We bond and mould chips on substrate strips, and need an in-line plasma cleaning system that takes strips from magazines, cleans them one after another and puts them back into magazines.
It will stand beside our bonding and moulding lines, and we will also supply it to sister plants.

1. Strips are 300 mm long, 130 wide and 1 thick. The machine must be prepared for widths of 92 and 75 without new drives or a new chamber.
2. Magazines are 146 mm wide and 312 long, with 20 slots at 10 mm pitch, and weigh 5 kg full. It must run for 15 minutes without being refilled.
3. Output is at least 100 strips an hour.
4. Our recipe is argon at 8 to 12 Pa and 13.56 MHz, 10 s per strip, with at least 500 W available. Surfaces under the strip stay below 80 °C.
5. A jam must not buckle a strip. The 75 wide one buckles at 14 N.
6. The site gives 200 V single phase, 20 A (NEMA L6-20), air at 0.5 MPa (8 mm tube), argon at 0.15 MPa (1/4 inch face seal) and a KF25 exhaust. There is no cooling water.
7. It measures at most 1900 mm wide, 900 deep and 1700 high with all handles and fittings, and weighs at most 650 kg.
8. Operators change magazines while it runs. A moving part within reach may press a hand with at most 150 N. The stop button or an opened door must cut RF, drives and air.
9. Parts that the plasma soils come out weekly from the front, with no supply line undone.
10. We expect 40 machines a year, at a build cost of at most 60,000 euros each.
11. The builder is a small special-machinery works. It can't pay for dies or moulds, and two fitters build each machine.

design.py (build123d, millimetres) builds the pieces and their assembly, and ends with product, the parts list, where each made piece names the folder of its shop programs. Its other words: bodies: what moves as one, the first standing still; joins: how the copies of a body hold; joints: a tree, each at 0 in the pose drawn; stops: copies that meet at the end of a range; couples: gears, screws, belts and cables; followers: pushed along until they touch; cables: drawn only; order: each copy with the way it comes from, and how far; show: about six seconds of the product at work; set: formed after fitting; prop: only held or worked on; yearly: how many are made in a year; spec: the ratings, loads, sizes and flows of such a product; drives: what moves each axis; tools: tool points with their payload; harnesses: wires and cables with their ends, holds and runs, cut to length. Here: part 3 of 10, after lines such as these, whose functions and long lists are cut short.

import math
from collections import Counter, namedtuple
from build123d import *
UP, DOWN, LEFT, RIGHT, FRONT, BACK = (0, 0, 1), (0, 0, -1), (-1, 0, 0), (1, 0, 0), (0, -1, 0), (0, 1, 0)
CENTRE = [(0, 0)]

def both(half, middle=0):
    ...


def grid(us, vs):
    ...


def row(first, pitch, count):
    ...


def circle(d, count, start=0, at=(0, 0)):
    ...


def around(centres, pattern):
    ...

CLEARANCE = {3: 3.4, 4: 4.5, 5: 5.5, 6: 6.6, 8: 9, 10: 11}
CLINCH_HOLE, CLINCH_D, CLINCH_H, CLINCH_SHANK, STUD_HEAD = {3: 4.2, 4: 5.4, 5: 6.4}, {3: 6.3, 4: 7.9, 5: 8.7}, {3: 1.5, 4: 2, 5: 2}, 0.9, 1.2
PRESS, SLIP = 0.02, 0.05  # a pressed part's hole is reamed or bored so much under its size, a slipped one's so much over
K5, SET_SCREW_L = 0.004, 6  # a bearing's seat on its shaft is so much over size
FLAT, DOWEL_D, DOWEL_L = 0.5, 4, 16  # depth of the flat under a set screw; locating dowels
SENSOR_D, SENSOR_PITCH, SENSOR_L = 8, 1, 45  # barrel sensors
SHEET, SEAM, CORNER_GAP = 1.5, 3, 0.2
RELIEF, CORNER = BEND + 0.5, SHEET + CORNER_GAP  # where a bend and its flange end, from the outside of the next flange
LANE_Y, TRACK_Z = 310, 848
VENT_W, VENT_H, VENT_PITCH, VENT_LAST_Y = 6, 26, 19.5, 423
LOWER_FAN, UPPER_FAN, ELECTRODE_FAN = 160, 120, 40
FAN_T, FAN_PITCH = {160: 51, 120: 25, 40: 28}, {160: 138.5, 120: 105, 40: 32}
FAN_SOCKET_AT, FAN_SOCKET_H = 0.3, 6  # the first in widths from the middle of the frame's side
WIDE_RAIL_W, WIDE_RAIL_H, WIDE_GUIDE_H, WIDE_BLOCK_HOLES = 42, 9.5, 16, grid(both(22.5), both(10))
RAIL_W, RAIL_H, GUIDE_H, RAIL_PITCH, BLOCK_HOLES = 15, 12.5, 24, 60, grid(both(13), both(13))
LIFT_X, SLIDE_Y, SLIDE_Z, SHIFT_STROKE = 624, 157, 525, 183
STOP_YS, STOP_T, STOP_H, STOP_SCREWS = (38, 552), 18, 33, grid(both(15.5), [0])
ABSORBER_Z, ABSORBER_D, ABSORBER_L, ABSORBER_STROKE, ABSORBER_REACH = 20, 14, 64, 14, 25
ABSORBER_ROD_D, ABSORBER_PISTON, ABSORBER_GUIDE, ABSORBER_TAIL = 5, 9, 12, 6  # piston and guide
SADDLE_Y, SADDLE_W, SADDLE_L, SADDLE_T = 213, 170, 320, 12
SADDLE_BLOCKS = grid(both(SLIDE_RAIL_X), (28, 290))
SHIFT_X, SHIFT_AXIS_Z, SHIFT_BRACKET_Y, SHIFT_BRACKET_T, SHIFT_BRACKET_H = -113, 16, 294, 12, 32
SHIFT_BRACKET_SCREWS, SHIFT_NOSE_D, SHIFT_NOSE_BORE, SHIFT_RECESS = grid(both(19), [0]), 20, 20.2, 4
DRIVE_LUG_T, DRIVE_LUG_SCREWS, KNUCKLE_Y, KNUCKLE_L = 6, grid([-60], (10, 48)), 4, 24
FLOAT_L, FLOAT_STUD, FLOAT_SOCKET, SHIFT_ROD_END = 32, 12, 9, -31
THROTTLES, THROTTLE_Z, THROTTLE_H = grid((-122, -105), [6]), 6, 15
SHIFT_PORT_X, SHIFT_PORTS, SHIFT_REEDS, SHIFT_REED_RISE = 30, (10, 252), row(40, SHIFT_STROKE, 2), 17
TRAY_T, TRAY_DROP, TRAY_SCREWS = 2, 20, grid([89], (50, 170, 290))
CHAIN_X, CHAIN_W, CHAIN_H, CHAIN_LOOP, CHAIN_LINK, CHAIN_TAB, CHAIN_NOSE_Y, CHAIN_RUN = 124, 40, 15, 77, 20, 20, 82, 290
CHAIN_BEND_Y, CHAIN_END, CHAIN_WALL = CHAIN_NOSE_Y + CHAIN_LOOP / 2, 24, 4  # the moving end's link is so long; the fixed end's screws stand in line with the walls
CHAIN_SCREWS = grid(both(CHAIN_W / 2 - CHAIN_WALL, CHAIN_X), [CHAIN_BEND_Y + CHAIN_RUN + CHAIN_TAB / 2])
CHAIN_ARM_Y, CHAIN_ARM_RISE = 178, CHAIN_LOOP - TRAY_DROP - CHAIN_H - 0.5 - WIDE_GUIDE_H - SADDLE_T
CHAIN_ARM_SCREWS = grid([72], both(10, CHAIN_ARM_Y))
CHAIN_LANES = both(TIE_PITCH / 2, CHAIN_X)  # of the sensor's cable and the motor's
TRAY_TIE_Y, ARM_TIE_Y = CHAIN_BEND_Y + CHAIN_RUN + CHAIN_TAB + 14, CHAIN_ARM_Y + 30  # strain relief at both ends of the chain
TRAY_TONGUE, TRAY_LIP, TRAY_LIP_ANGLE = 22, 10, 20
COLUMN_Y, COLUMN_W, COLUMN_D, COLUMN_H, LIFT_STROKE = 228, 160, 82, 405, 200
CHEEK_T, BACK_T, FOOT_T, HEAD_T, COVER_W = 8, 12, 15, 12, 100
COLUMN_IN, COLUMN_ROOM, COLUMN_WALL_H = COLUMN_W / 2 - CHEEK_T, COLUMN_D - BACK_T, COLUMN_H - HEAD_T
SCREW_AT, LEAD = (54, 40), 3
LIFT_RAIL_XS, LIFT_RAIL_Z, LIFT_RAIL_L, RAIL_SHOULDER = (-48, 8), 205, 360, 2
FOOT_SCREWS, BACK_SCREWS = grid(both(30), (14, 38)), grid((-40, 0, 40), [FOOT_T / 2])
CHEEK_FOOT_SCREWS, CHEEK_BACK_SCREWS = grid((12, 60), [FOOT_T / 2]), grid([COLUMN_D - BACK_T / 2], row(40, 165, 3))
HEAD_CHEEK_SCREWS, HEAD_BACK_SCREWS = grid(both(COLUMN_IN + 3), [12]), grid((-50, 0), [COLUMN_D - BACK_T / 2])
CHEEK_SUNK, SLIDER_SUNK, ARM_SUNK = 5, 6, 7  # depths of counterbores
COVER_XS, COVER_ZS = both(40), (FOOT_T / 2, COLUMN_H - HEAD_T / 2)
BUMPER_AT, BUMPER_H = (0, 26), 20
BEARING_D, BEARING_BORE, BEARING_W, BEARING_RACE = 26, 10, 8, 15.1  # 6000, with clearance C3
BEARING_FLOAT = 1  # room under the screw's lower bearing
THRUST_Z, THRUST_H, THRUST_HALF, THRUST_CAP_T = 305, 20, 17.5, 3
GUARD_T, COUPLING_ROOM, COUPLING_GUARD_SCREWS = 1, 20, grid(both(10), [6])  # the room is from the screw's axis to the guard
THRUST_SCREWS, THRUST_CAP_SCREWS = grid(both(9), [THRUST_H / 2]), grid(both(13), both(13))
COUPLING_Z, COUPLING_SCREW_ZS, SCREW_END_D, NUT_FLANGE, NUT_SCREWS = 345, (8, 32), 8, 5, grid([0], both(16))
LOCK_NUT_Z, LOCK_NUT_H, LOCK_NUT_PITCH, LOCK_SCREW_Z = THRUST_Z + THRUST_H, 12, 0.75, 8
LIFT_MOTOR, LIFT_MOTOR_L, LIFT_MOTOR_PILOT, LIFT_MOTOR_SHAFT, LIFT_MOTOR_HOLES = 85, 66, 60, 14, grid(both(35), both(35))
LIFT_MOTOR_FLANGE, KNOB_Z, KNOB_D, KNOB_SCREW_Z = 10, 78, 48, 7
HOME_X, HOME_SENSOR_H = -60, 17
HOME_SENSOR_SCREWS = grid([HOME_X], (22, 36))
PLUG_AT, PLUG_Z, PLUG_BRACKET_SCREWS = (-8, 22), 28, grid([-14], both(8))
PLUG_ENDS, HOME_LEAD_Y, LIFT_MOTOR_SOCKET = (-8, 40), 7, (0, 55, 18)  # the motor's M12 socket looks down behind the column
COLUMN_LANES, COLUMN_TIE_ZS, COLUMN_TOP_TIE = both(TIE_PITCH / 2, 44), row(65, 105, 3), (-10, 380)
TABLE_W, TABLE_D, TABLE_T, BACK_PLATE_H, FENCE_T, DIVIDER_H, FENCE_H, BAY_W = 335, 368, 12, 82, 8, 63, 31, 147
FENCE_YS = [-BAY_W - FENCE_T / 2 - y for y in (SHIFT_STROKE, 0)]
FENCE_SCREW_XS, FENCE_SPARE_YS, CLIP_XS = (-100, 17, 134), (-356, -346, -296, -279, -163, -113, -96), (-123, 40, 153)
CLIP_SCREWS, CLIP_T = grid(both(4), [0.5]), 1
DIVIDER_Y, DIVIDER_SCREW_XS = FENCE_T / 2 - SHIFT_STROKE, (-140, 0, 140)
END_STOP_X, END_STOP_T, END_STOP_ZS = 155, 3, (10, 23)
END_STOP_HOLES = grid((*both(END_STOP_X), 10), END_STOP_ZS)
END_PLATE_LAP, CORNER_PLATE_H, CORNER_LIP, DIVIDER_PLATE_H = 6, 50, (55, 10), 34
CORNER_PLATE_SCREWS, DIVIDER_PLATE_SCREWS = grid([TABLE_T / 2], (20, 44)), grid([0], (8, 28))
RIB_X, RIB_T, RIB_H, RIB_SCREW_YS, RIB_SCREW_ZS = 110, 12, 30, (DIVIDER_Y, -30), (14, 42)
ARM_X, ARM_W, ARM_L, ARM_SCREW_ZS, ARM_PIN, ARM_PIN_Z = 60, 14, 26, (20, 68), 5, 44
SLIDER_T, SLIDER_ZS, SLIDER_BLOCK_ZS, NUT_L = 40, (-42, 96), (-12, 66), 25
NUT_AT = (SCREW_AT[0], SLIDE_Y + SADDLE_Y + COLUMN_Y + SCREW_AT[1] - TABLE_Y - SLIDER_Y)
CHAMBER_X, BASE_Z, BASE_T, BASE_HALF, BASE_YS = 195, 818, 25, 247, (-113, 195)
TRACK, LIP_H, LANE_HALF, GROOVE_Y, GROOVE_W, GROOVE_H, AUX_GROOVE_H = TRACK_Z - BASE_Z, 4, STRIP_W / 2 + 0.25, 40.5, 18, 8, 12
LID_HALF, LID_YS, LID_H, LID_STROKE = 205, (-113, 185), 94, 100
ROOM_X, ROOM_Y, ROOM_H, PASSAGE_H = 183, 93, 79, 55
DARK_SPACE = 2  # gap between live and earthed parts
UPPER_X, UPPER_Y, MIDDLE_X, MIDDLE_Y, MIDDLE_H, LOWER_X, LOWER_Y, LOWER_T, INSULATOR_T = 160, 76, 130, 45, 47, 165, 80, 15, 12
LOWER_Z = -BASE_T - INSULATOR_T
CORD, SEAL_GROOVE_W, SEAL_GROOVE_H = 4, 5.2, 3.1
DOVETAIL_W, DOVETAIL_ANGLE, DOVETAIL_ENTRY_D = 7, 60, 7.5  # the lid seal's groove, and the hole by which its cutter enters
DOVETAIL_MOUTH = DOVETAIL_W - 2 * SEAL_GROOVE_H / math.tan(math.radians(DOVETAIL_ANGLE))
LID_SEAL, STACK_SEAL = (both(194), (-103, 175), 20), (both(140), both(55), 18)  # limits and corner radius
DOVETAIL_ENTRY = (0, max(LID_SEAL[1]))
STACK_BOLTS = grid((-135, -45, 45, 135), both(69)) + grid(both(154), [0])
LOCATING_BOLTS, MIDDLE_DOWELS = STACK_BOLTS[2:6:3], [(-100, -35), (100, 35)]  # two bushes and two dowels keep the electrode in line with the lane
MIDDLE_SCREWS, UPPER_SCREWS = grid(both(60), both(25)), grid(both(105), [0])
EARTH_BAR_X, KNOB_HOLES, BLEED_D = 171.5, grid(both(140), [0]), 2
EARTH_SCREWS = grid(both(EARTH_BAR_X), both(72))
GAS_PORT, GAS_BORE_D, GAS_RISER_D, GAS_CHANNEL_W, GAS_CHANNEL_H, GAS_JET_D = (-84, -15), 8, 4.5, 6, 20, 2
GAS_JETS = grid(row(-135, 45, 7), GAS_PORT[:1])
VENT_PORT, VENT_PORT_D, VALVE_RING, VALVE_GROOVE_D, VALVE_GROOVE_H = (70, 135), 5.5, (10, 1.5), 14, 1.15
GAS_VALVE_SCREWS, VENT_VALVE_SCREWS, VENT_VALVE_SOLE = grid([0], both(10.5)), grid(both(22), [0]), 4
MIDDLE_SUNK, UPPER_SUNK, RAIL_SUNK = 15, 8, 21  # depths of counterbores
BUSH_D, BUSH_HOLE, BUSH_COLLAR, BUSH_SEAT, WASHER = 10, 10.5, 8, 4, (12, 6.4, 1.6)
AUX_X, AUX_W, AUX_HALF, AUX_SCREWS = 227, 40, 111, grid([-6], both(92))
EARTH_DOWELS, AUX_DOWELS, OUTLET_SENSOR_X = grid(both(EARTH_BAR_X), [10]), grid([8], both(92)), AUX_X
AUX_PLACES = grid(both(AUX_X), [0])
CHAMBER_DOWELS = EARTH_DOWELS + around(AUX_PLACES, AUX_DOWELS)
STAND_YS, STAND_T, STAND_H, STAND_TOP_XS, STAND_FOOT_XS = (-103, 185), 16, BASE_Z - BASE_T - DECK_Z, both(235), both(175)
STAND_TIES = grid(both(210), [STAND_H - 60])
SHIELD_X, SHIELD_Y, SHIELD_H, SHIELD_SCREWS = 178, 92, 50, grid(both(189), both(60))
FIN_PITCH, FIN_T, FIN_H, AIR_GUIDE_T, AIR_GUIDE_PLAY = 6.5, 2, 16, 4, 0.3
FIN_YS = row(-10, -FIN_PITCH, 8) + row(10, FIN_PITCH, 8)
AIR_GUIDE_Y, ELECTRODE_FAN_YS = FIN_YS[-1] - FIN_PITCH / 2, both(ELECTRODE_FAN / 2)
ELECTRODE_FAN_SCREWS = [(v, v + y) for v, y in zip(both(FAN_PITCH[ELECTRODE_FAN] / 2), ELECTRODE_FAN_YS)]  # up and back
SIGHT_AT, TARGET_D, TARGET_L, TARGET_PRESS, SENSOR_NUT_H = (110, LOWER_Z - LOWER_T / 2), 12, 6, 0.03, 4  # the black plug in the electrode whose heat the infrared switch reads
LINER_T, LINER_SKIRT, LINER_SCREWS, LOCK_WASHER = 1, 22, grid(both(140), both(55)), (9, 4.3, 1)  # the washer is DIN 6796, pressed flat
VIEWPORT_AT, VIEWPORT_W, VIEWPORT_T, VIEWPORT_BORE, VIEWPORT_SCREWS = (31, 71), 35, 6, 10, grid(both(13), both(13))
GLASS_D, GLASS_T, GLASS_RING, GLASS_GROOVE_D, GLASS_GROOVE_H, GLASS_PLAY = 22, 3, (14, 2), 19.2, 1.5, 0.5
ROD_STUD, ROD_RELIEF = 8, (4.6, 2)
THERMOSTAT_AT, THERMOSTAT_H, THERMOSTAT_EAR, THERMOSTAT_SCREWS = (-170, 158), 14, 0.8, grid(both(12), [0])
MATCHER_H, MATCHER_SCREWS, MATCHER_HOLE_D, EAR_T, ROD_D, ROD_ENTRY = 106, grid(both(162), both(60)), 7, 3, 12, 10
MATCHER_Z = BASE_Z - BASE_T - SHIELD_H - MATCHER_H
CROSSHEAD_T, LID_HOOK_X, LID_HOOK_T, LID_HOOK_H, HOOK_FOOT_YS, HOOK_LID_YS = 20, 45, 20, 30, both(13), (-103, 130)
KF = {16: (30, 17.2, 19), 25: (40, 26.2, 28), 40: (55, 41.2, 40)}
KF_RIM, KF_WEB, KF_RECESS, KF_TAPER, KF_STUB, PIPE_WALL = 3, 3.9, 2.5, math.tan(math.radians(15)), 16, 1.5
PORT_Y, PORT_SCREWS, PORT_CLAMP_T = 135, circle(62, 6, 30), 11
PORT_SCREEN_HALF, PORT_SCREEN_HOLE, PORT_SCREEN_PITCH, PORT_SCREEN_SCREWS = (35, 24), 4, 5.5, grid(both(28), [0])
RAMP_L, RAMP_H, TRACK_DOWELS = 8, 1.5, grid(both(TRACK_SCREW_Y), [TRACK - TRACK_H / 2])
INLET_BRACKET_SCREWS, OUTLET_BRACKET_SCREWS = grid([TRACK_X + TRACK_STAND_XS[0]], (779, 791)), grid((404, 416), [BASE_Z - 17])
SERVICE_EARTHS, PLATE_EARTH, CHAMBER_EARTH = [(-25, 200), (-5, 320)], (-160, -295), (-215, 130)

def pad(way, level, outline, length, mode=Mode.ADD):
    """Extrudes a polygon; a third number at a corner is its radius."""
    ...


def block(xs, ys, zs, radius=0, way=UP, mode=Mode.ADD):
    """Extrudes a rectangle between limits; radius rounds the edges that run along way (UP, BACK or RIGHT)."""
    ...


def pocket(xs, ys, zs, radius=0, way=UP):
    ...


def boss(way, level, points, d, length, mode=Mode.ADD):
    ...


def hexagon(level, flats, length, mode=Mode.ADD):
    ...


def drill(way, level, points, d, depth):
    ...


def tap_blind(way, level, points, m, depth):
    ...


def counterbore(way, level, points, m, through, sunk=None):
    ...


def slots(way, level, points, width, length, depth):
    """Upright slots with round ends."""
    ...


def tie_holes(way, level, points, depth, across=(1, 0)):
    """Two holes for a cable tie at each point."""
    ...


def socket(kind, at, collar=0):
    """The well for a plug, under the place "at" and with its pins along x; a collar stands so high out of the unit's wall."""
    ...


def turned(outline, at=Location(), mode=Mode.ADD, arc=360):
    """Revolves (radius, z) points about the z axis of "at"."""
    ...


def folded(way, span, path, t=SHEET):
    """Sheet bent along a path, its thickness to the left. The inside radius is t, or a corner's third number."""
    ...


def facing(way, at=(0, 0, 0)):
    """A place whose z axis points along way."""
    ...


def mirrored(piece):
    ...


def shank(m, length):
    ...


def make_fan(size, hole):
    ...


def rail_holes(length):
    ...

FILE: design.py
def make_shock_absorber():
    """Its nose, z = 0, is the slide's end stop."""
    r, tail, rod, bore = ABSORBER_D / 2, ABSORBER_L - ABSORBER_TAIL, ABSORBER_ROD_D / 2 + 0.03, ABSORBER_PISTON / 2 + 0.03
    floor = ABSORBER_GUIDE + ABSORBER_PISTON + ABSORBER_STROKE
    with BuildPart() as part:
        turned([(0, 0), (r - 1, 0), (r, 1), (r, tail), (r - 1.5, tail), (r - 1.5, ABSORBER_L), (0, ABSORBER_L)])
        turned([(0, 0), (rod, 0), (rod, ABSORBER_GUIDE), (bore, ABSORBER_GUIDE), (bore, floor), (0, floor)], mode=Mode.SUBTRACT)
    return part.part


def make_absorber_rod():
    with BuildPart() as part:
        boss(UP, -ABSORBER_STROKE, CENTRE, ABSORBER_ROD_D, ABSORBER_STROKE + ABSORBER_GUIDE)
        boss(UP, ABSORBER_GUIDE, CENTRE, ABSORBER_PISTON, ABSORBER_PISTON)
    return part.part


def make_saddle():
    with BuildPart() as part:
        block(both(SADDLE_W / 2), (0, SADDLE_L), (-SADDLE_T, 0), 3)
        pocket(both(25), (-10, STOP_YS[0] + ABSORBER_REACH + SHIFT_STROKE - SADDLE_Y), (-SADDLE_T, 0), 5.5)
        pocket(both(12), (STOP_YS[1] - ABSORBER_REACH - SADDLE_Y, SADDLE_L + 10), (-SADDLE_T, 0), 5.5)
        counterbore(DOWN, 0, around(SADDLE_BLOCKS, WIDE_BLOCK_HOLES), 4, SADDLE_T)
        drill(DOWN, 0, around([(0, COLUMN_Y)], FOOT_SCREWS), 6, SADDLE_T)
        drill(DOWN, 0, DRIVE_LUG_SCREWS, 5, SADDLE_T)
        drill(DOWN, 0, CHAIN_ARM_SCREWS, 4, SADDLE_T)
    return part.part


def make_drive_lug():
    with BuildPart() as part:
        pad(UP, 0, [(-138, -14, 3), (-52, -14, 10), (-52, 58, 3), (-84, 58, 3), (-84, 18, 6), (-138, 18, 3)], DRIVE_LUG_T)
        drill(UP, 0, DRIVE_LUG_SCREWS, CLEARANCE[5], DRIVE_LUG_T)
        drill(UP, 0, [(SHIFT_X, KNUCKLE_Y)], CLEARANCE[8], DRIVE_LUG_T)
    return part.part

def make_knuckle():
    top = WIDE_GUIDE_H + SADDLE_T - SHIFT_AXIS_Z
    with BuildPart() as part:
        block(both(10), (-8, KNUCKLE_L), (-7.5, top), 2)
        drill(DOWN, top, CENTRE, 8, top + 10)
        tap_blind(FRONT, KNUCKLE_L, CENTRE, 8, FLOAT_STUD + 1)
    return part.part


def make_floating_joint():
    with BuildPart() as part:
        turned([*shank(8, FLOAT_STUD), (4, 10), (9.5, 10), (10.5, 11), (10.5, 24), (0, 24)])
        hexagon(0, 13, 5)
        hexagon(24, 13, FLOAT_L - 24)
        drill(DOWN, FLOAT_L, CENTRE, 8, FLOAT_SOCKET)
    return part.part


def make_cylinder_bracket():
    """The cylinder's nose slips through it with the ports to the side, and takes a nut in front."""
    with BuildPart() as part:
        block(both(26), both(SHIFT_BRACKET_T / 2), (0, SHIFT_BRACKET_H), 1, BACK)
        drill(FRONT, SHIFT_BRACKET_T / 2, [(0, SHIFT_AXIS_Z)], SHIFT_NOSE_BORE, SHIFT_BRACKET_T)
        drill(FRONT, SHIFT_BRACKET_T / 2, [(0, SHIFT_AXIS_Z)], 28.5, SHIFT_RECESS)
        counterbore(DOWN, SHIFT_BRACKET_H, SHIFT_BRACKET_SCREWS, 5, SHIFT_BRACKET_H)
    return part.part


def make_shift_cylinder():
    with BuildPart() as part:
        turned([(4.05, -15), (10, -15), (10, 0), (14, 0), (14, 20), (11, 20), (11, 242), (14, 242), (14, 262), (0, 262), (0, 240), (4.05, 240)])
        boss(LEFT, -10, grid([0], SHIFT_PORTS), 10, SHIFT_PORT_X - 5)
        for z in SHIFT_REEDS:  # reed switches on bands
            turned([(11, z - 4), (11.5, z - 4), (11.5, z + 4), (11, z + 4)])
            block(both(3), (-SHIFT_REED_RISE - 3, -10), both(13, z))
    return part.part


def make_shift_rod():
    """With its lock nut."""
    with BuildPart() as part:
        boss(UP, SHIFT_ROD_END, CENTRE, 8, 266)
        hexagon(SHIFT_ROD_END + 8, 13, 5)
    return part.part


def make_speed_controller():
    with BuildPart() as part:
        block(both(6), both(11), (0, THROTTLE_H), 2)
        boss(BACK, -19, [(0, THROTTLE_Z)], 11, 33)
        boss(UP, THROTTLE_H, [(0, -6.5)], 6, 12)
        drill(UP, 0, CENTRE, CLEARANCE[3], THROTTLE_H)
    return part.part


def make_chain_tray():
    """The leads come in over a tongue whose end is turned down."""
    end, knee = TRAY_TIE_Y + 8, TRAY_TIE_Y + TRAY_TONGUE
    lip = Vector(TRAY_LIP, 0).rotate(Axis.Z, -TRAY_LIP_ANGLE)
    with BuildPart() as part:
        folded(BACK, (28, end), [(81, 0), (100, 0), (100, -TRAY_DROP), (150, -TRAY_DROP), (150, 0)], TRAY_T)
        folded(RIGHT, both(16, CHAIN_X), [(end, -TRAY_DROP), (knee, -TRAY_DROP), (knee + lip.X, lip.Y - TRAY_DROP)], TRAY_T)
        drill(UP, 0, TRAY_SCREWS, CLEARANCE[4], TRAY_T)
        drill(UP, -TRAY_DROP, CHAIN_SCREWS, CLINCH_HOLE[4], TRAY_T)
        tie_holes(UP, -TRAY_DROP, grid(CHAIN_LANES, [TRAY_TIE_Y]), TRAY_T)
    return part.part


def make_drag_chain(width, loop, lower, upper, end_level):
    """From the axis of the bend, with a lower and an upper run along y; the moving end's holes are at end_level."""
    r = loop / 2
    with BuildPart() as part:
        for half, skin, mode in ((width / 2, 0, Mode.ADD), (width / 2 - CHAIN_WALL, 2, Mode.SUBTRACT)):
            outer, inner = r - skin, r - CHAIN_H + skin
            turned([(inner, -half), (outer, -half), (outer, half), (inner, half)], facing(RIGHT, (0, 0, r)) * Rot(Z=180), mode, 180)
            block(both(half), (0, lower), (r - outer, r - inner), mode=mode)
            block(both(half), (0, upper), (r + inner, r + outer), mode=mode)
        for level, run in ((0, lower), (r, upper)):
            with BuildSketch(Plane.XY.offset(level)):
                with Locations(*grid([0], row(-CHAIN_LINK / 2, CHAIN_LINK, int(run // CHAIN_LINK) + 1))):
                    Rectangle(width - 2 * CHAIN_WALL, CHAIN_LINK / 2)
            extrude(amount=r, mode=Mode.SUBTRACT)
        block(both(width / 2), (lower, lower + CHAIN_TAB), (0, 2))
        drill(UP, 0, grid(both(width / 2 - CHAIN_WALL), [lower + CHAIN_TAB / 2]), CLEARANCE[4], 2)
        block(both(width / 2), (upper - CHAIN_END, upper), (end_level, end_level + 2))
        drill(UP, end_level, grid([0], both(CHAIN_END / 4, upper - CHAIN_END / 2)), CLEARANCE[4], 2)
    return part.part


def make_shift_chain():
    return make_drag_chain(CHAIN_W, CHAIN_LOOP, CHAIN_RUN, SADDLE_Y + CHAIN_ARM_Y + CHAIN_END / 2 - CHAIN_BEND_Y, CHAIN_LOOP - CHAIN_H)


def make_chain_arm():
    """Takes the chain's moving end from below, clear of the lowered table's rib."""
    rise = CHAIN_ARM_RISE
    with BuildPart() as part:
        folded(BACK, both(20, CHAIN_ARM_Y), [(62, 0), (94, 0), (94, rise), (CHAIN_X + CHAIN_W / 2, rise)], TRAY_T)
        block(both(CHAIN_W / 2, CHAIN_X), (CHAIN_ARM_Y, ARM_TIE_Y + 8), (rise, rise + TRAY_T))
        tie_holes(UP, rise, grid(CHAIN_LANES, [ARM_TIE_Y]), TRAY_T)
        drill(UP, 0, CHAIN_ARM_SCREWS, CLEARANCE[4], TRAY_T)
        drill(UP, rise, grid([CHAIN_X], both(CHAIN_END / 4, CHAIN_ARM_Y)), CLEARANCE[4], TRAY_T)
    return part.part


# Lift column


def make_column_foot():
    """The lower bearing's outer ring slides in its H7 bore; the upper pair alone locates the screw."""
    with BuildPart() as part:
        block(both(COLUMN_IN), (0, COLUMN_ROOM), (0, FOOT_T))
        drill(DOWN, FOOT_T, [SCREW_AT], BEARING_D, BEARING_W + BEARING_FLOAT)
        drill(DOWN, FOOT_T, [SCREW_AT], BEARING_D - 4, FOOT_T)
        counterbore(DOWN, FOOT_T, FOOT_SCREWS, 6, FOOT_T)
        drill(DOWN, FOOT_T, [BUMPER_AT], 5, FOOT_T)
        tap_blind(FRONT, COLUMN_ROOM, BACK_SCREWS, 6, 13)
        tap_blind(BACK, 0, grid(COVER_XS, [FOOT_T / 2]), 4, 8)
        for way in (LEFT, RIGHT):
            tap_blind(way, -way[0] * COLUMN_IN, CHEEK_FOOT_SCREWS, 5, 11)
    return part.part


def make_column_back():
    with BuildPart() as part:
        block(both(COLUMN_IN), (0, BACK_T), (0, COLUMN_WALL_H))
        block(row(LIFT_RAIL_XS[0] + RAIL_W / 2, 20, 2), (-RAIL_SHOULDER, 0), both(LIFT_RAIL_L / 2, LIFT_RAIL_Z), 2, BACK)  # the left rail's reference edge
        counterbore(FRONT, BACK_T, BACK_SCREWS + around([(SCREW_AT[0], THRUST_Z)], THRUST_SCREWS), 6, BACK_T)
        drill(BACK, 0, around([(0, LIFT_RAIL_Z)], grid(LIFT_RAIL_XS, rail_holes(LIFT_RAIL_L))), 4, BACK_T)
        tie_holes(BACK, 0, grid(COLUMN_LANES, COLUMN_TIE_ZS) + [COLUMN_TOP_TIE], BACK_T)
        tap_blind(DOWN, COLUMN_WALL_H, around([(0, -COLUMN_ROOM)], HEAD_BACK_SCREWS), 4, 10)
        for way in (LEFT, RIGHT):
            tap_blind(way, -way[0] * COLUMN_IN, around([(-COLUMN_ROOM, 0)], CHEEK_BACK_SCREWS), 5, 11)
    return part.part


def make_right_cheek():
    with BuildPart() as part:
        block((0, CHEEK_T), (0, COLUMN_D), (0, COLUMN_WALL_H))
        counterbore(LEFT, CHEEK_T, CHEEK_FOOT_SCREWS + CHEEK_BACK_SCREWS, 5, CHEEK_T, CHEEK_SUNK)
        tap_blind(DOWN, COLUMN_WALL_H, around([(-COLUMN_IN, 0)], HEAD_CHEEK_SCREWS[1:]), 4, 10)
    return part.part


def make_left_cheek():
    return mirrored(make_right_cheek())


def make_column_head():
    with BuildPart() as part:
        block((-COLUMN_W / 2, SCREW_AT[0] + LIFT_MOTOR / 2), (0, COLUMN_D), (-HEAD_T, 0), 1)
        drill(DOWN, 0, [SCREW_AT], LIFT_MOTOR_PILOT + 0.1, 2.5)
        drill(DOWN, 0, [SCREW_AT], 36, HEAD_T)
        drill(DOWN, 0, around([SCREW_AT], LIFT_MOTOR_HOLES) + [BUMPER_AT], 5, HEAD_T)
        drill(DOWN, 0, around([PLUG_AT], PLUG_BRACKET_SCREWS), 4, HEAD_T)
        counterbore(DOWN, 0, HEAD_CHEEK_SCREWS + HEAD_BACK_SCREWS, 4, HEAD_T)
        tap_blind(BACK, 0, grid(COVER_XS, [-HEAD_T / 2]), 4, 8)
        tap_blind(UP, -HEAD_T, HOME_SENSOR_SCREWS, 3, 8)
        pocket(both(7, HOME_X), (-10, 14), (-HEAD_T, 0), 4.5)
    return part.part


def make_column_cover():
    with BuildPart() as part:
        block(both(COVER_W / 2), (-SHEET, 0), (1, COLUMN_H), 2, BACK)
        drill(FRONT, 0, grid(COVER_XS, COVER_ZS), CLEARANCE[4], SHEET)
    return part.part


def make_bumper():
    with BuildPart() as part:
        turned([(0, -10), (2.5, -10), (2.5, 0), (7.5, 0), (7.5, BUMPER_H - 2), (5.5, BUMPER_H), (0, BUMPER_H)])
    return part.part


def make_bearing_block():
    back = COLUMN_ROOM - SCREW_AT[1]
    with BuildPart() as part:
        block((-COUPLING_ROOM, THRUST_HALF), (-THRUST_HALF, back), (0, THRUST_H), 1)
        drill(DOWN, THRUST_H, CENTRE, BEARING_D, 2 * BEARING_W)
        drill(DOWN, THRUST_H, CENTRE, BEARING_D - 4, THRUST_H)
        tap_blind(FRONT, back, THRUST_SCREWS, 6, 12.5)
        tap_blind(DOWN, THRUST_H, THRUST_CAP_SCREWS, 3, 6)
        tap_blind(RIGHT, -COUPLING_ROOM, COUPLING_GUARD_SCREWS, 3, 6)
    return part.part


def make_bearing_cap():
    with BuildPart() as part:
        block(both(THRUST_HALF), both(THRUST_HALF), (0, THRUST_CAP_T), 2)
        drill(UP, 0, CENTRE, BEARING_D - 4, THRUST_CAP_T)
        drill(UP, 0, THRUST_CAP_SCREWS, CLEARANCE[3], THRUST_CAP_T)
    return part.part


def make_coupling_guard():
    """With the column's back, cheek and head it shuts the coupling in; a key reaches the set screws by the holes in front."""
    with BuildPart() as part:
        folded(UP, (0, COLUMN_WALL_H - THRUST_Z - 0.5), [(THRUST_HALF, -COUPLING_ROOM), (-COUPLING_ROOM, -COUPLING_ROOM), (-COUPLING_ROOM, COLUMN_ROOM - SCREW_AT[1] - 0.5)], GUARD_T)
        drill(LEFT, -COUPLING_ROOM, COUPLING_GUARD_SCREWS, CLEARANCE[3], GUARD_T)
        drill(FRONT, -COUPLING_ROOM, around([(0, COUPLING_Z - THRUST_Z)], grid([0], COUPLING_SCREW_ZS)), 5, GUARD_T)
    return part.part


def flat(d, zs):
    """For a set screw, on the front of a shaft."""
    pocket(both(d / 2), (-d, FLAT - d / 2), zs)


def make_lead_screw():
    foot, shoulder, r, tip = FOOT_T - BEARING_W, LOCK_NUT_Z - 2 * BEARING_W, BEARING_BORE / 2, SCREW_END_D / 2
    thread_end, end = LOCK_NUT_Z + LOCK_NUT_H, COUPLING_Z + 18
    with BuildPart() as part:
        turned([(0, foot), (r + K5 / 2, foot), (r + K5 / 2, FOOT_T), (7, FOOT_T), (7, shoulder), (r, shoulder), (r, thread_end), (tip, thread_end), (tip, end), (0, end)])
        flat(BEARING_BORE, (LOCK_NUT_Z + LOCK_SCREW_Z - 2.5, thread_end))
        flat(SCREW_END_D, (COUPLING_Z + 2, end))
    return part.part


def make_bearing_nut():
    """Its nose clamps the inner rings; a set screw locks it on the screw's flat."""
    bore = BEARING_BORE / 2
    with BuildPart() as part:
        turned([(bore, 0), (7.5, 0), (7.5, 4), (10, 4), (10, LOCK_NUT_H - 0.5), (9.5, LOCK_NUT_H), (bore, LOCK_NUT_H)])
        block(both(8.5), both(10), (0, LOCK_NUT_H), mode=Mode.INTERSECT)
        drill(FRONT, 0, [(0, LOCK_SCREW_Z)], 4, 10)
    return part.part


def make_lead_nut():
    with BuildPart() as part:
        block(both(13), both(22), (-NUT_FLANGE, 0), 8)
        boss(UP, 0, CENTRE, 22, NUT_L)
        drill(UP, -NUT_FLANGE, CENTRE, 14.2, NUT_FLANGE + NUT_L)
        drill(DOWN, 0, NUT_SCREWS, CLEARANCE[4], NUT_FLANGE)
    return part.part


def make_coupling():
    with BuildPart() as part:
        turned([(4, 0), (16, 0), (16, 15), (13, 15), (13, 25), (16, 25), (16, 40), (LIFT_MOTOR_SHAFT / 2, 40), (LIFT_MOTOR_SHAFT / 2, 20), (4, 20)])
        drill(BACK, -16, grid([0], COUPLING_SCREW_ZS), 4, 16)
    return part.part


def make_lift_motor():
    half, cut, (_, reach, level) = LIFT_MOTOR / 2, 17.5, LIFT_MOTOR_SOCKET
    octagon = [(half, -cut), (half, cut), (cut, half), (-cut, half), (-half, cut), (-half, -cut), (-cut, -half), (cut, -half)]
    with BuildPart() as part:
        block(both(half), both(half), (0, LIFT_MOTOR_FLANGE), 4)
        pad(UP, LIFT_MOTOR_FLANGE, [(*corner, 20) for corner in octagon], LIFT_MOTOR_L - LIFT_MOTOR_FLANGE)
        boss(DOWN, 0, CENTRE, LIFT_MOTOR_PILOT, 2)
        block(both(10), (half - 2, reach + 10), (level + 8, level + 30), 3)
        boss(UP, level, [(0, reach)], 12, 8)
        drill(UP, -2, CENTRE, LIFT_MOTOR_SHAFT + 0.1, LIFT_MOTOR_L + 2)
        drill(UP, 0, LIFT_MOTOR_HOLES, CLEARANCE[5], LIFT_MOTOR_FLANGE)
    return part.part


def make_lift_motor_shaft():
    with BuildPart() as part:
        boss(UP, -37, CENTRE, LIFT_MOTOR_SHAFT, 37 + KNOB_Z + 20)
        flat(LIFT_MOTOR_SHAFT, (-37, -12))
        flat(LIFT_MOTOR_SHAFT, (KNOB_Z, KNOB_Z + 20))
    return part.part


def make_hand_knob():
    with BuildPart() as part:
        turned([(LIFT_MOTOR_SHAFT / 2, 0), (13, 0), (13, 14), (KNOB_D / 2, 16), (KNOB_D / 2, 26), (KNOB_D / 2 - 2, 28), (0, 28), (0, 20), (LIFT_MOTOR_SHAFT / 2, 20)])
        drill(UP, 14, circle(KNOB_D + 11, 8), 16, 14)
        drill(BACK, -13, [(0, KNOB_SCREW_Z)], 4, 13)
    return part.part


def make_set_screw(length):
    with BuildPart() as part:
        turned([*shank(4, length), (0, 0)])
        hexagon(-2, 2, 2, Mode.SUBTRACT)
    return part.part


def make_plug_bracket():
    with BuildPart() as part:
        folded(BACK, both(15), [(-22, 0), (0, 0), (0, PLUG_Z + 18)], TRAY_T)
        drill(UP, 0, PLUG_BRACKET_SCREWS, CLEARANCE[4], TRAY_T)
        drill(LEFT, 0, [(0, PLUG_Z)], 10.2, TRAY_T)
    return part.part


def make_sensor_plug():
    back, tail = PLUG_ENDS
    with BuildPart() as part:
        turned([(0, back), (5, back), (5, 0), (7, 0), (7, 10), (10, 10), (10, 28), (6, 28), (6, tail), (0, tail)])
        hexagon(0, 16, 5)
    return part.part


def make_home_sensor():
    with BuildPart() as part:
        block(both(6, HOME_X), (3, 42), (-HOME_SENSOR_H, 0), 1)
        counterbore(UP, -HOME_SENSOR_H, HOME_SENSOR_SCREWS, 3, HOME_SENSOR_H)
    return part.part


def make_slider():
    half, lug = COLUMN_IN - 3, SLIDER_ZS[0] + NUT_L
    with BuildPart() as part:
        block(both(half), (0, SLIDER_T), SLIDER_ZS)
        block((NUT_AT[0] - 19, half), (0, NUT_AT[1] + 22), (SLIDER_ZS[0], lug))
        pocket((NUT_AT[0] - 24, half + 10), (12, 60), (lug, SLIDER_ZS[1] + 10), 6.5, BACK)
        drill(UP, SLIDER_ZS[0], [NUT_AT], 22.2, NUT_L)
        tap_blind(UP, SLIDER_ZS[0], around([NUT_AT], NUT_SCREWS), 4, 9)
        counterbore(BACK, 0, around(grid(LIFT_RAIL_XS, SLIDER_BLOCK_ZS), BLOCK_HOLES), 4, SLIDER_T, SLIDER_SUNK)
        drill(BACK, 0, grid([ARM_X], ARM_SCREW_ZS), 6, 12)
        tap_blind(BACK, 0, grid([-ARM_X], ARM_SCREW_ZS), 6, 12)
        drill(BACK, 0, grid(both(ARM_X), [ARM_PIN_Z]), ARM_PIN - PRESS, 12)
    return part.part


# Magazine table


def make_table_arm():
    with BuildPart() as part:
        block(both(ARM_W / 2), (0, ARM_L), both(35))
        drill(BACK, 0, [(0, z - ARM_PIN_Z) for z in ARM_SCREW_ZS], CLEARANCE[6], ARM_L)
        drill(BACK, 0, CENTRE, ARM_PIN + SLIP, ARM_L)
    return part.part


def fence_outline(bottom, top, corner=4):
    half = TABLE_W / 2
    return [(-half, bottom), (half, bottom), (half, top - corner), (half - abs(corner), top), (abs(corner) - half, top), (-half, top - corner)]


def make_table_back_plate():
    with BuildPart() as part:
        pad(BACK, 0, fence_outline(-TABLE_T, BACK_PLATE_H), TABLE_T)
        counterbore(BACK, 0, grid(both(ARM_X), ARM_SCREW_ZS), 6, TABLE_T, ARM_SUNK)
        counterbore(BACK, 0, grid(both(RIB_X), RIB_SCREW_ZS), 5, TABLE_T)
        drill(BACK, 0, grid(both(ARM_X), [ARM_PIN_Z]), ARM_PIN + SLIP, TABLE_T)
        drill(BACK, 0, END_STOP_HOLES, 3, TABLE_T)
        for way in (LEFT, RIGHT):
            tap_blind(way, -way[0] * TABLE_W / 2, CORNER_PLATE_SCREWS, 3, 6)
    return part.part


def make_table_rib():
    with BuildPart() as part:
        pad(RIGHT, -RIB_T / 2, [(-300, 0), (-300, -10), (-200, -RIB_H), (TABLE_T + RIB_H, -RIB_H), (TABLE_T + RIB_H, 67), (TABLE_T, 67), (TABLE_T, 0)], RIB_T)
        drill(RIGHT, -RIB_T / 2, [(TABLE_T - 1.5, 1.5)], 8, RIB_T)
        tap_blind(DOWN, 0, grid([0], RIB_SCREW_YS), 5, 12)
        tap_blind(BACK, TABLE_T, [(0, z + TABLE_T) for z in RIB_SCREW_ZS], 5, 12)
    return part.part


def make_magazine_table():
    with BuildPart() as part:
        pad(DOWN, 0, fence_outline(0, -TABLE_D, -4), TABLE_T)
        drill(DOWN, 0, grid(FENCE_SCREW_XS, (*FENCE_YS, *FENCE_SPARE_YS)), 4, TABLE_T)
        counterbore(UP, -TABLE_T, grid(DIVIDER_SCREW_XS, [DIVIDER_Y]), 4, TABLE_T)
        counterbore(DOWN, 0, grid(both(RIB_X), RIB_SCREW_YS), 5, TABLE_T)
    return part.part


def make_divider():
    with BuildPart() as part:
        pad(BACK, -FENCE_T / 2, fence_outline(0, DIVIDER_H, 2), FENCE_T)
        tap_blind(UP, 0, grid(DIVIDER_SCREW_XS, [0]), 4, 10)
        drill(BACK, -FENCE_T / 2, END_STOP_HOLES, 3, FENCE_T)
        for way in (LEFT, RIGHT):
            tap_blind(way, -way[0] * TABLE_W / 2, DIVIDER_PLATE_SCREWS, 3, 6)
    return part.part


def make_magazine_fence():
    with BuildPart() as part:
        pad(BACK, -FENCE_T / 2, fence_outline(0, FENCE_H, 3), FENCE_T)
        drill(UP, 0, grid(FENCE_SCREW_XS, [0]), CLEARANCE[4], FENCE_H)
        tap_blind(DOWN, FENCE_H, around(grid(CLIP_XS, [0]), CLIP_SCREWS), 3, 6)
    return part.part


def make_fence_clip():
    face = -FENCE_T / 2 - 2 * CLIP_T
    with BuildPart() as part:
        folded(RIGHT, both(7.5), [(FENCE_T / 2, CLIP_T), (face, CLIP_T), (face, 4 - FENCE_H)], CLIP_T)
        drill(UP, 0, CLIP_SCREWS, CLEARANCE[3], CLIP_T)
    return part.part


def make_corner_plate():
    """Stands past the back plate and the table, so that the magazine can't follow its strip."""
    (length, rise), lap = CORNER_LIP, END_PLATE_LAP
    with BuildPart() as part:
        pad(RIGHT, -SHEET / 2, [(TABLE_T, -rise, 2), (TABLE_T, CORNER_PLATE_H, 2), (-lap, CORNER_PLATE_H, 4), (-lap, rise, 2), (-length, rise, 2), (-length, -rise, 2)], SHEET)
        drill(RIGHT, -SHEET / 2, CORNER_PLATE_SCREWS, CLEARANCE[3], SHEET)
    return part.part


def make_divider_plate():
    with BuildPart() as part:
        block(both(SHEET / 2), (-FENCE_T / 2 - END_PLATE_LAP, FENCE_T / 2 + 1), (2, DIVIDER_PLATE_H), 2, RIGHT)
        drill(RIGHT, -SHEET / 2, DIVIDER_PLATE_SCREWS, CLEARANCE[3], SHEET)
    return part.part


def make_magazine_stop():
    with BuildPart() as part:
        block(both(6.5), (-END_STOP_T, 0), (END_STOP_ZS[0] - 5, END_STOP_ZS[1] + 5), 1, BACK)
        drill(FRONT, 0, grid([0], END_STOP_ZS), CLEARANCE[3], END_STOP_T)
    return part.part


# Chamber


def seal_groove(seal, zs):
    (x0, x1), (y0, y1), radius = seal
    with BuildSketch(Plane.XY.offset(zs[0])) as sketch:
        with Locations(((x0 + x1) / 2, (y0 + y1) / 2)):
            for grow, mode in ((SEAL_GROOVE_W, Mode.ADD), (-SEAL_GROOVE_W, Mode.SUBTRACT)):
                RectangleRounded(x1 - x0 + grow, y1 - y0 + grow, radius + grow / 2, mode=mode)
    extrude(sketch.sketch, amount=zs[1] - zs[0], mode=Mode.SUBTRACT)


def seal_line(seal, level):
    """The middle line of a seal's groove."""
    (x0, x1), (y0, y1), radius = seal
    with BuildLine(Plane.XY.offset(level), mode=Mode.PRIVATE) as path:
        FilletPolyline((x0, y0), (x1, y0), (x1, y1), (x0, y1), radius=radius, close=True)
    return path.wire()


def dovetail_groove(seal):
    """Its mouth is narrower than the cord, so the ring stays in it when the lid lifts. The cutter's entry also vents it."""
    front = min(seal[1])
    with BuildSketch(Plane.YZ) as section:
        Polygon(*grid(both(DOVETAIL_W / 2, front), [-SEAL_GROOVE_H]), *grid(both(DOVETAIL_MOUTH / 2, front), [0])[::-1], align=None)
    sweep(section.sketch, seal_line(seal, 0), mode=Mode.SUBTRACT)
    drill(DOWN, 0, [DOVETAIL_ENTRY], DOVETAIL_ENTRY_D, SEAL_GROOVE_H)


def make_seal(seal):
    """An O-ring as it lies on the floor of its groove."""
    path = seal_line(seal, CORD / 2)
    with BuildPart() as part:
        with BuildSketch(Plane(path @ 0, z_dir=path % 0)):
            Circle(CORD / 2)
        sweep(path=path)
    return part.part


def lead_in(x, inward):
    """Flares the lips and breaks the floor's edge where the lane begins or ends at x."""
    pad(UP, TRACK, [(x, -LANE_HALF - 1.5), (x, LANE_HALF + 1.5), (x + 8 * inward, LANE_HALF), (x + 8 * inward, -LANE_HALF)], LIP_H, Mode.SUBTRACT)
    pad(BACK, -LANE_HALF, [(x, TRACK), (x, TRACK - 1), (x + inward, TRACK)], 2 * LANE_HALF, Mode.SUBTRACT)


def track_cut(half, groove_depth):
    """The strip's lane between two lips, with a lead-in at each end, and the grooves for the pawls."""
    pocket(both(half), both(LANE_HALF), (TRACK, TRACK + LIP_H))
    for end in (-1, 1):
        lead_in(end * half, -end)
    for y in both(GROOVE_Y):
        pocket(both(half), both(GROOVE_W / 2, y), (TRACK - groove_depth, TRACK))


def bush_holes(way, level, depth):
    """Two fit their insulating bushes closely; the others leave room for the electrode's growth."""
    drill(way, level, LOCATING_BOLTS, BUSH_D + SLIP, depth)
    drill(way, level, [at for at in STACK_BOLTS if at not in LOCATING_BOLTS], BUSH_HOLE, depth)

def make_chamber_base():
    with BuildPart() as part:
        block(both(BASE_HALF), BASE_YS, (-BASE_T, 0), 4)
        pocket(both(MIDDLE_X + DARK_SPACE), both(MIDDLE_Y + DARK_SPACE), (-BASE_T, 0), 10)
        dovetail_groove(LID_SEAL)
        seal_groove(STACK_SEAL, (-BASE_T, SEAL_GROOVE_H - BASE_T))
        drill(UP, -BASE_T, [(0, PORT_Y)], 38, BASE_T)
        drill(UP, -BASE_T, [(0, PORT_Y)], KF[40][1], KF_RECESS)
        tap_blind(UP, -BASE_T, around([(0, PORT_Y)], PORT_SCREWS), 5, 11)
        tap_blind(UP, -BASE_T, STACK_BOLTS, 6, 15)
        bush_holes(UP, -BASE_T, BUSH_SEAT)
        drill(RIGHT, -BASE_HALF, [GAS_PORT], GAS_BORE_D, BASE_HALF - EARTH_BAR_X + GAS_RISER_D)  # argon's way to the earth rail
        drill(DOWN, 0, [(-EARTH_BAR_X, GAS_PORT[0])], GAS_RISER_D, -GAS_PORT[1])
        tap_blind(RIGHT, -BASE_HALF, around([GAS_PORT], [at[::-1] for at in GAS_VALVE_SCREWS]), 3, 9)
        drill(UP, -BASE_T, [VENT_PORT], VENT_PORT_D, BASE_T)
        tap_blind(UP, -BASE_T, around([VENT_PORT], VENT_VALVE_SCREWS), 4, 9)
        drill(DOWN, 0, CHAMBER_DOWELS, DOWEL_D - PRESS, DOWEL_L / 2 + 2)
        drill(DOWN, 0, [(OUTLET_SENSOR_X, 0)], SENSOR_D, BASE_T)
        tap_blind(UP, -BASE_T, SHIELD_SCREWS + [CHAMBER_EARTH], 4, 9)
        tap_blind(DOWN, 0, EARTH_SCREWS + around(AUX_PLACES, AUX_SCREWS), 4, 9)
        counterbore(DOWN, 0, grid(STAND_TOP_XS, STAND_YS), 8, BASE_T)
        tap_blind(DOWN, 0, around([(0, PORT_Y)], PORT_SCREEN_SCREWS), 4, 9)
        tap_blind(UP, -BASE_T, around([THERMOSTAT_AT], THERMOSTAT_SCREWS), 3, 7)
        tap_blind(LEFT, BASE_HALF, around([(-LANE_Y, -BASE_Z)], OUTLET_BRACKET_SCREWS), 4, 8)
    return part.part


def make_chamber_stand():
    with BuildPart() as part:
        side = [(STAND_FOOT_XS[-1] + 20, 0), (STAND_FOOT_XS[-1] + 20, 60, 20), (BASE_HALF, STAND_H - 50), (BASE_HALF, STAND_H)]
        pad(BACK, -STAND_T / 2, side + [(-x, *rest) for x, *rest in side[::-1]], STAND_T)
        pocket(both(150), both(STAND_T / 2), (35, STAND_H - 30), 15, BACK)
        tie_holes(BACK, -STAND_T / 2, STAND_TIES, STAND_T)
        tap_blind(UP, 0, grid(STAND_FOOT_XS, [0]), 8, 16)
        tap_blind(DOWN, STAND_H, grid(STAND_TOP_XS, [0]), 8, 16)
    return part.part


def make_insulator():
    with BuildPart() as part:
        block(both(LOWER_X), both(LOWER_Y), (0, INSULATOR_T), 8)
        pocket(both(MIDDLE_X + DARK_SPACE), both(MIDDLE_Y + DARK_SPACE), (0, INSULATOR_T), 10)
        drill(UP, 0, STACK_BOLTS, BUSH_D + 1, INSULATOR_T)
    return part.part


def make_lower_electrode():
    with BuildPart() as part:
        block(both(LOWER_X), both(LOWER_Y), (-LOWER_T, 0), 8)
        for y in FIN_YS:
            block(both(MIDDLE_X), both(FIN_T / 2, y), (-LOWER_T - FIN_H, -LOWER_T))
        seal_groove(STACK_SEAL, (-SEAL_GROOVE_H, 0))
        bush_holes(DOWN, 0, LOWER_T)
        drill(DOWN, 0, MIDDLE_DOWELS, DOWEL_D - PRESS, DOWEL_L / 2 + 1)
        drill(FRONT, LOWER_Y, [(SIGHT_AT[0], SIGHT_AT[1] - LOWER_Z)], TARGET_D, TARGET_L + 1)
        tap_blind(DOWN, 0, MIDDLE_SCREWS, 6, 9.6)
        tap_blind(UP, -LOWER_T, CENTRE, 6, 9)
    return part.part


def make_sight_target():
    """Pressed flush into the electrode's edge. Its black anodised face, of emissivity 0.9, fills the infrared switch's spot; bright nickel has 0.05."""
    r = (TARGET_D + TARGET_PRESS) / 2
    with BuildPart() as part:
        turned([(0, 0), (r, 0), (r, TARGET_L - 0.5), (r - 0.5, TARGET_L), (0, TARGET_L)])
    return part.part


def make_middle_electrode():
    """Bleed holes open the screws' counterbores and the dowels' holes to the chamber."""
    with BuildPart() as part:
        block(both(MIDDLE_X), both(MIDDLE_Y), (0, MIDDLE_H), 8)
        counterbore(DOWN, MIDDLE_H, MIDDLE_SCREWS, 6, MIDDLE_H, MIDDLE_SUNK)
        tap_blind(DOWN, MIDDLE_H, UPPER_SCREWS, 4, 10)
        drill(UP, 0, MIDDLE_DOWELS, DOWEL_D + SLIP, DOWEL_L / 2 + 6)
        for points, z in ((MIDDLE_SCREWS, MIDDLE_H - MIDDLE_SUNK + 4), (MIDDLE_DOWELS, DOWEL_L / 2 + 2)):
            for x, y in points:
                drill(BACK if y > 0 else FRONT, y, [(x, z)], BLEED_D, MIDDLE_Y)
    return part.part


def make_upper_electrode():
    with BuildPart() as part:
        block(both(UPPER_X), both(UPPER_Y), (DARK_SPACE, TRACK + LIP_H), 4)
        pocket(both(MIDDLE_X + 0.1), both(MIDDLE_Y + 0.1), (0, LOWER_Z + MIDDLE_H), 7)
        track_cut(UPPER_X, GROOVE_H)
        counterbore(DOWN, TRACK, UPPER_SCREWS, 4, TRACK, UPPER_SUNK)
        tap_blind(DOWN, TRACK, KNOB_HOLES, 5, 10)  # for the knobs that lift it out
    return part.part


def make_earth_rail():
    """A channel under its front bar spreads the argon, which flows across the strip to the pump's port at the back."""
    with BuildPart() as part:
        block(both(ROOM_X - DARK_SPACE), both(ROOM_Y - DARK_SPACE), (0, TRACK + LIP_H), 12)
        pocket(both(UPPER_X + DARK_SPACE), both(UPPER_Y + DARK_SPACE), (0, TRACK + LIP_H), 6)
        track_cut(ROOM_X - DARK_SPACE, GROOVE_H)
        for end in (-1, 1):
            lead_in(end * (UPPER_X + DARK_SPACE), end)
        pocket((-EARTH_BAR_X - GAS_RISER_D, GAS_JETS[-1][0] + GAS_RISER_D), both(GAS_CHANNEL_W / 2, GAS_PORT[0]), (0, GAS_CHANNEL_H), 2.8)
        drill(DOWN, TRACK + LIP_H, GAS_JETS, GAS_JET_D, TRACK + LIP_H - GAS_CHANNEL_H)
        counterbore(DOWN, TRACK + LIP_H, EARTH_SCREWS, 4, TRACK + LIP_H, RAIL_SUNK)
        drill(UP, 0, EARTH_DOWELS, DOWEL_D + SLIP, DOWEL_L / 2 + 2)
    return part.part


def make_auxiliary_rail():
    with BuildPart() as part:
        block(both(AUX_W / 2), both(AUX_HALF), (0, TRACK + LIP_H), 2)
        track_cut(AUX_W / 2, AUX_GROOVE_H)
        counterbore(DOWN, TRACK + LIP_H, AUX_SCREWS, 4, TRACK + LIP_H, RAIL_SUNK)
        drill(UP, 0, AUX_DOWELS, DOWEL_D + SLIP, DOWEL_L / 2 + 2)
        drill(UP, 0, CENTRE, CLEARANCE[SENSOR_D], TRACK)  # for the strip sensor's beam
        drill(RIGHT, -AUX_W / 2, TRACK_DOWELS, DOWEL_D - PRESS, DOWEL_L / 2)  # for the infeed rails' dowels
    return part.part


def make_insulating_bush():
    """Sheathes its bolt through the electrode and the insulator, and on into the base."""
    tip = LOWER_T + INSULATOR_T + BUSH_SEAT - 1
    with BuildPart() as part:
        turned([(3.2, -BUSH_COLLAR), (9, -BUSH_COLLAR), (9, 0), (BUSH_D / 2, 0), (BUSH_D / 2, tip - 0.5), (BUSH_D / 2 - 0.5, tip), (3.2, tip)])
    return part.part


def make_air_guide():
    """Stands between the two outermost fins and keeps the fans' air in the fins."""
    wall, end, floor = SHEET + AIR_GUIDE_PLAY - SHIELD_X, -LOWER_X - AIR_GUIDE_PLAY, SHEET - BASE_T - SHIELD_H
    root, top = LOWER_Z - LOWER_T - AIR_GUIDE_PLAY, -BASE_T - AIR_GUIDE_PLAY
    with BuildPart() as part:
        pad(BACK, -AIR_GUIDE_T / 2, [(wall, floor, 3), (MIDDLE_X, floor), (MIDDLE_X, root), (end, root), (end, top), (wall, top)], AIR_GUIDE_T)
        drill(BACK, -AIR_GUIDE_T / 2, [(end + 1.5, root + 1.5)], 7, AIR_GUIDE_T)
    return part.part


def make_rf_rod():
    length, neck, start = BASE_Z + LOWER_Z - LOWER_T - MATCHER_Z - MATCHER_H + ROD_ENTRY, ROD_RELIEF[0] / 2, ROD_RELIEF[1]
    with BuildPart() as part:
        turned([(0, -length), (ROD_D / 2 - 1, -length), (ROD_D / 2, 1 - length), (ROD_D / 2, 0), (neck, 0), (neck, start), (3, start), (3, ROD_STUD - 0.6), (2.4, ROD_STUD), (0, ROD_STUD)])
    return part.part


def make_shield_box():
    """Carries the matcher and returns the RF to it. Two fans on its left wall blow along the electrode's fins; the air leaves by slots on the right."""
    middle = [(0, -SHIELD_H / 2)]
    with BuildPart() as part:
        folded(BACK, both(SHIELD_Y - RELIEF), [(-SHIELD_X - 19, -SHEET), (-SHIELD_X, -SHEET), (-SHIELD_X, -SHIELD_H), (SHIELD_X, -SHIELD_H), (SHIELD_X, -SHEET), (SHIELD_X + 19, -SHEET)])
        folded(RIGHT, both(SHIELD_X - RELIEF), [(-SHIELD_Y, -0.5), (-SHIELD_Y, -SHIELD_H), (SHIELD_Y, -SHIELD_H), (SHIELD_Y, -0.5)])
        drill(UP, -SHIELD_H, CENTRE, 40, SHEET)
        drill(DOWN, 0, SHIELD_SCREWS, 5, SHEET)
        drill(UP, -SHIELD_H, MATCHER_SCREWS, CLINCH_HOLE[5], SHEET)
        drill(FRONT, SHIELD_Y, [(SIGHT_AT[0], SIGHT_AT[1] + BASE_T)], SENSOR_D + 0.4, SHEET)
        drill(RIGHT, -SHIELD_X, around(middle, grid(ELECTRODE_FAN_YS, [0])), ELECTRODE_FAN - 8, SHEET)
        drill(RIGHT, -SHIELD_X, around(middle, [at[::-1] for at in ELECTRODE_FAN_SCREWS]), CLINCH_HOLE[3], SHEET)
        slots(LEFT, SHIELD_X, around(middle, grid(row(-56, 8, 15), [0])), 4, VENT_H, SHEET)
    return part.part


def electrode_fan_socket():
    return facing(BACK, (0, ELECTRODE_FAN + FAN_SOCKET_H, FAN_T[ELECTRODE_FAN] / 2))


def make_electrode_fan():
    fan = make_fan(ELECTRODE_FAN, CLEARANCE[3])
    with BuildPart() as part:
        with Locations(*grid([0], ELECTRODE_FAN_YS)):
            add(fan)
        socket("JST XA 3", electrode_fan_socket(), FAN_SOCKET_H)
    return part.part


def make_lid():
    inner, outer = GLASS_RING[0] / 2, GLASS_GROOVE_D / 2
    with BuildPart() as part:
        block(both(LID_HALF), LID_YS, (0, LID_H), 4)
        pocket(both(ROOM_X), both(ROOM_Y), (0, ROOM_H), 14)
        pocket(both(100), (0, PORT_Y + 28), (0, PASSAGE_H), 14)  # passage to the port
        tap_blind(UP, ROOM_H, LINER_SCREWS, 4, 9)
        tap_blind(DOWN, LID_H, grid(both(LID_HOOK_X), HOOK_LID_YS), 8, 16)
        drill(LEFT, LID_HALF, [VIEWPORT_AT], VIEWPORT_BORE, LID_HALF - ROOM_X)
        turned([(inner, 0), (outer, 0), (outer, GLASS_GROOVE_H), (inner, GLASS_GROOVE_H)], facing(LEFT, (LID_HALF, *VIEWPORT_AT)), Mode.SUBTRACT)
        tap_blind(LEFT, LID_HALF, around([VIEWPORT_AT], VIEWPORT_SCREWS), 3, 7)
    return part.part


def liner_skirt(wall):
    """Flared toward a wall of the lid, from its edge to the middle of the ceiling."""
    side = math.copysign(1, wall)
    return [(wall - 3 * side, -LINER_SKIRT), (wall - 6 * side, 0), (0, 0)][::int(side)]


def make_liner():
    """A tray upside down; the right skirt is parted at the viewport."""
    corner, (near, far) = 12, both(VIEWPORT_BORE / 2 + 3, VIEWPORT_AT[0])
    with BuildPart() as part:
        for wall in both(ROOM_Y):
            folded(RIGHT, both(ROOM_X - corner), liner_skirt(wall), LINER_T)
        for wall, span in ((-ROOM_X, both(ROOM_Y - corner)), (ROOM_X, (corner - ROOM_Y, near)), (ROOM_X, (far, ROOM_Y - corner))):
            folded(BACK, span, liner_skirt(wall), LINER_T)
        drill(DOWN, 0, LINER_SCREWS, 5, LINER_T)
    return part.part
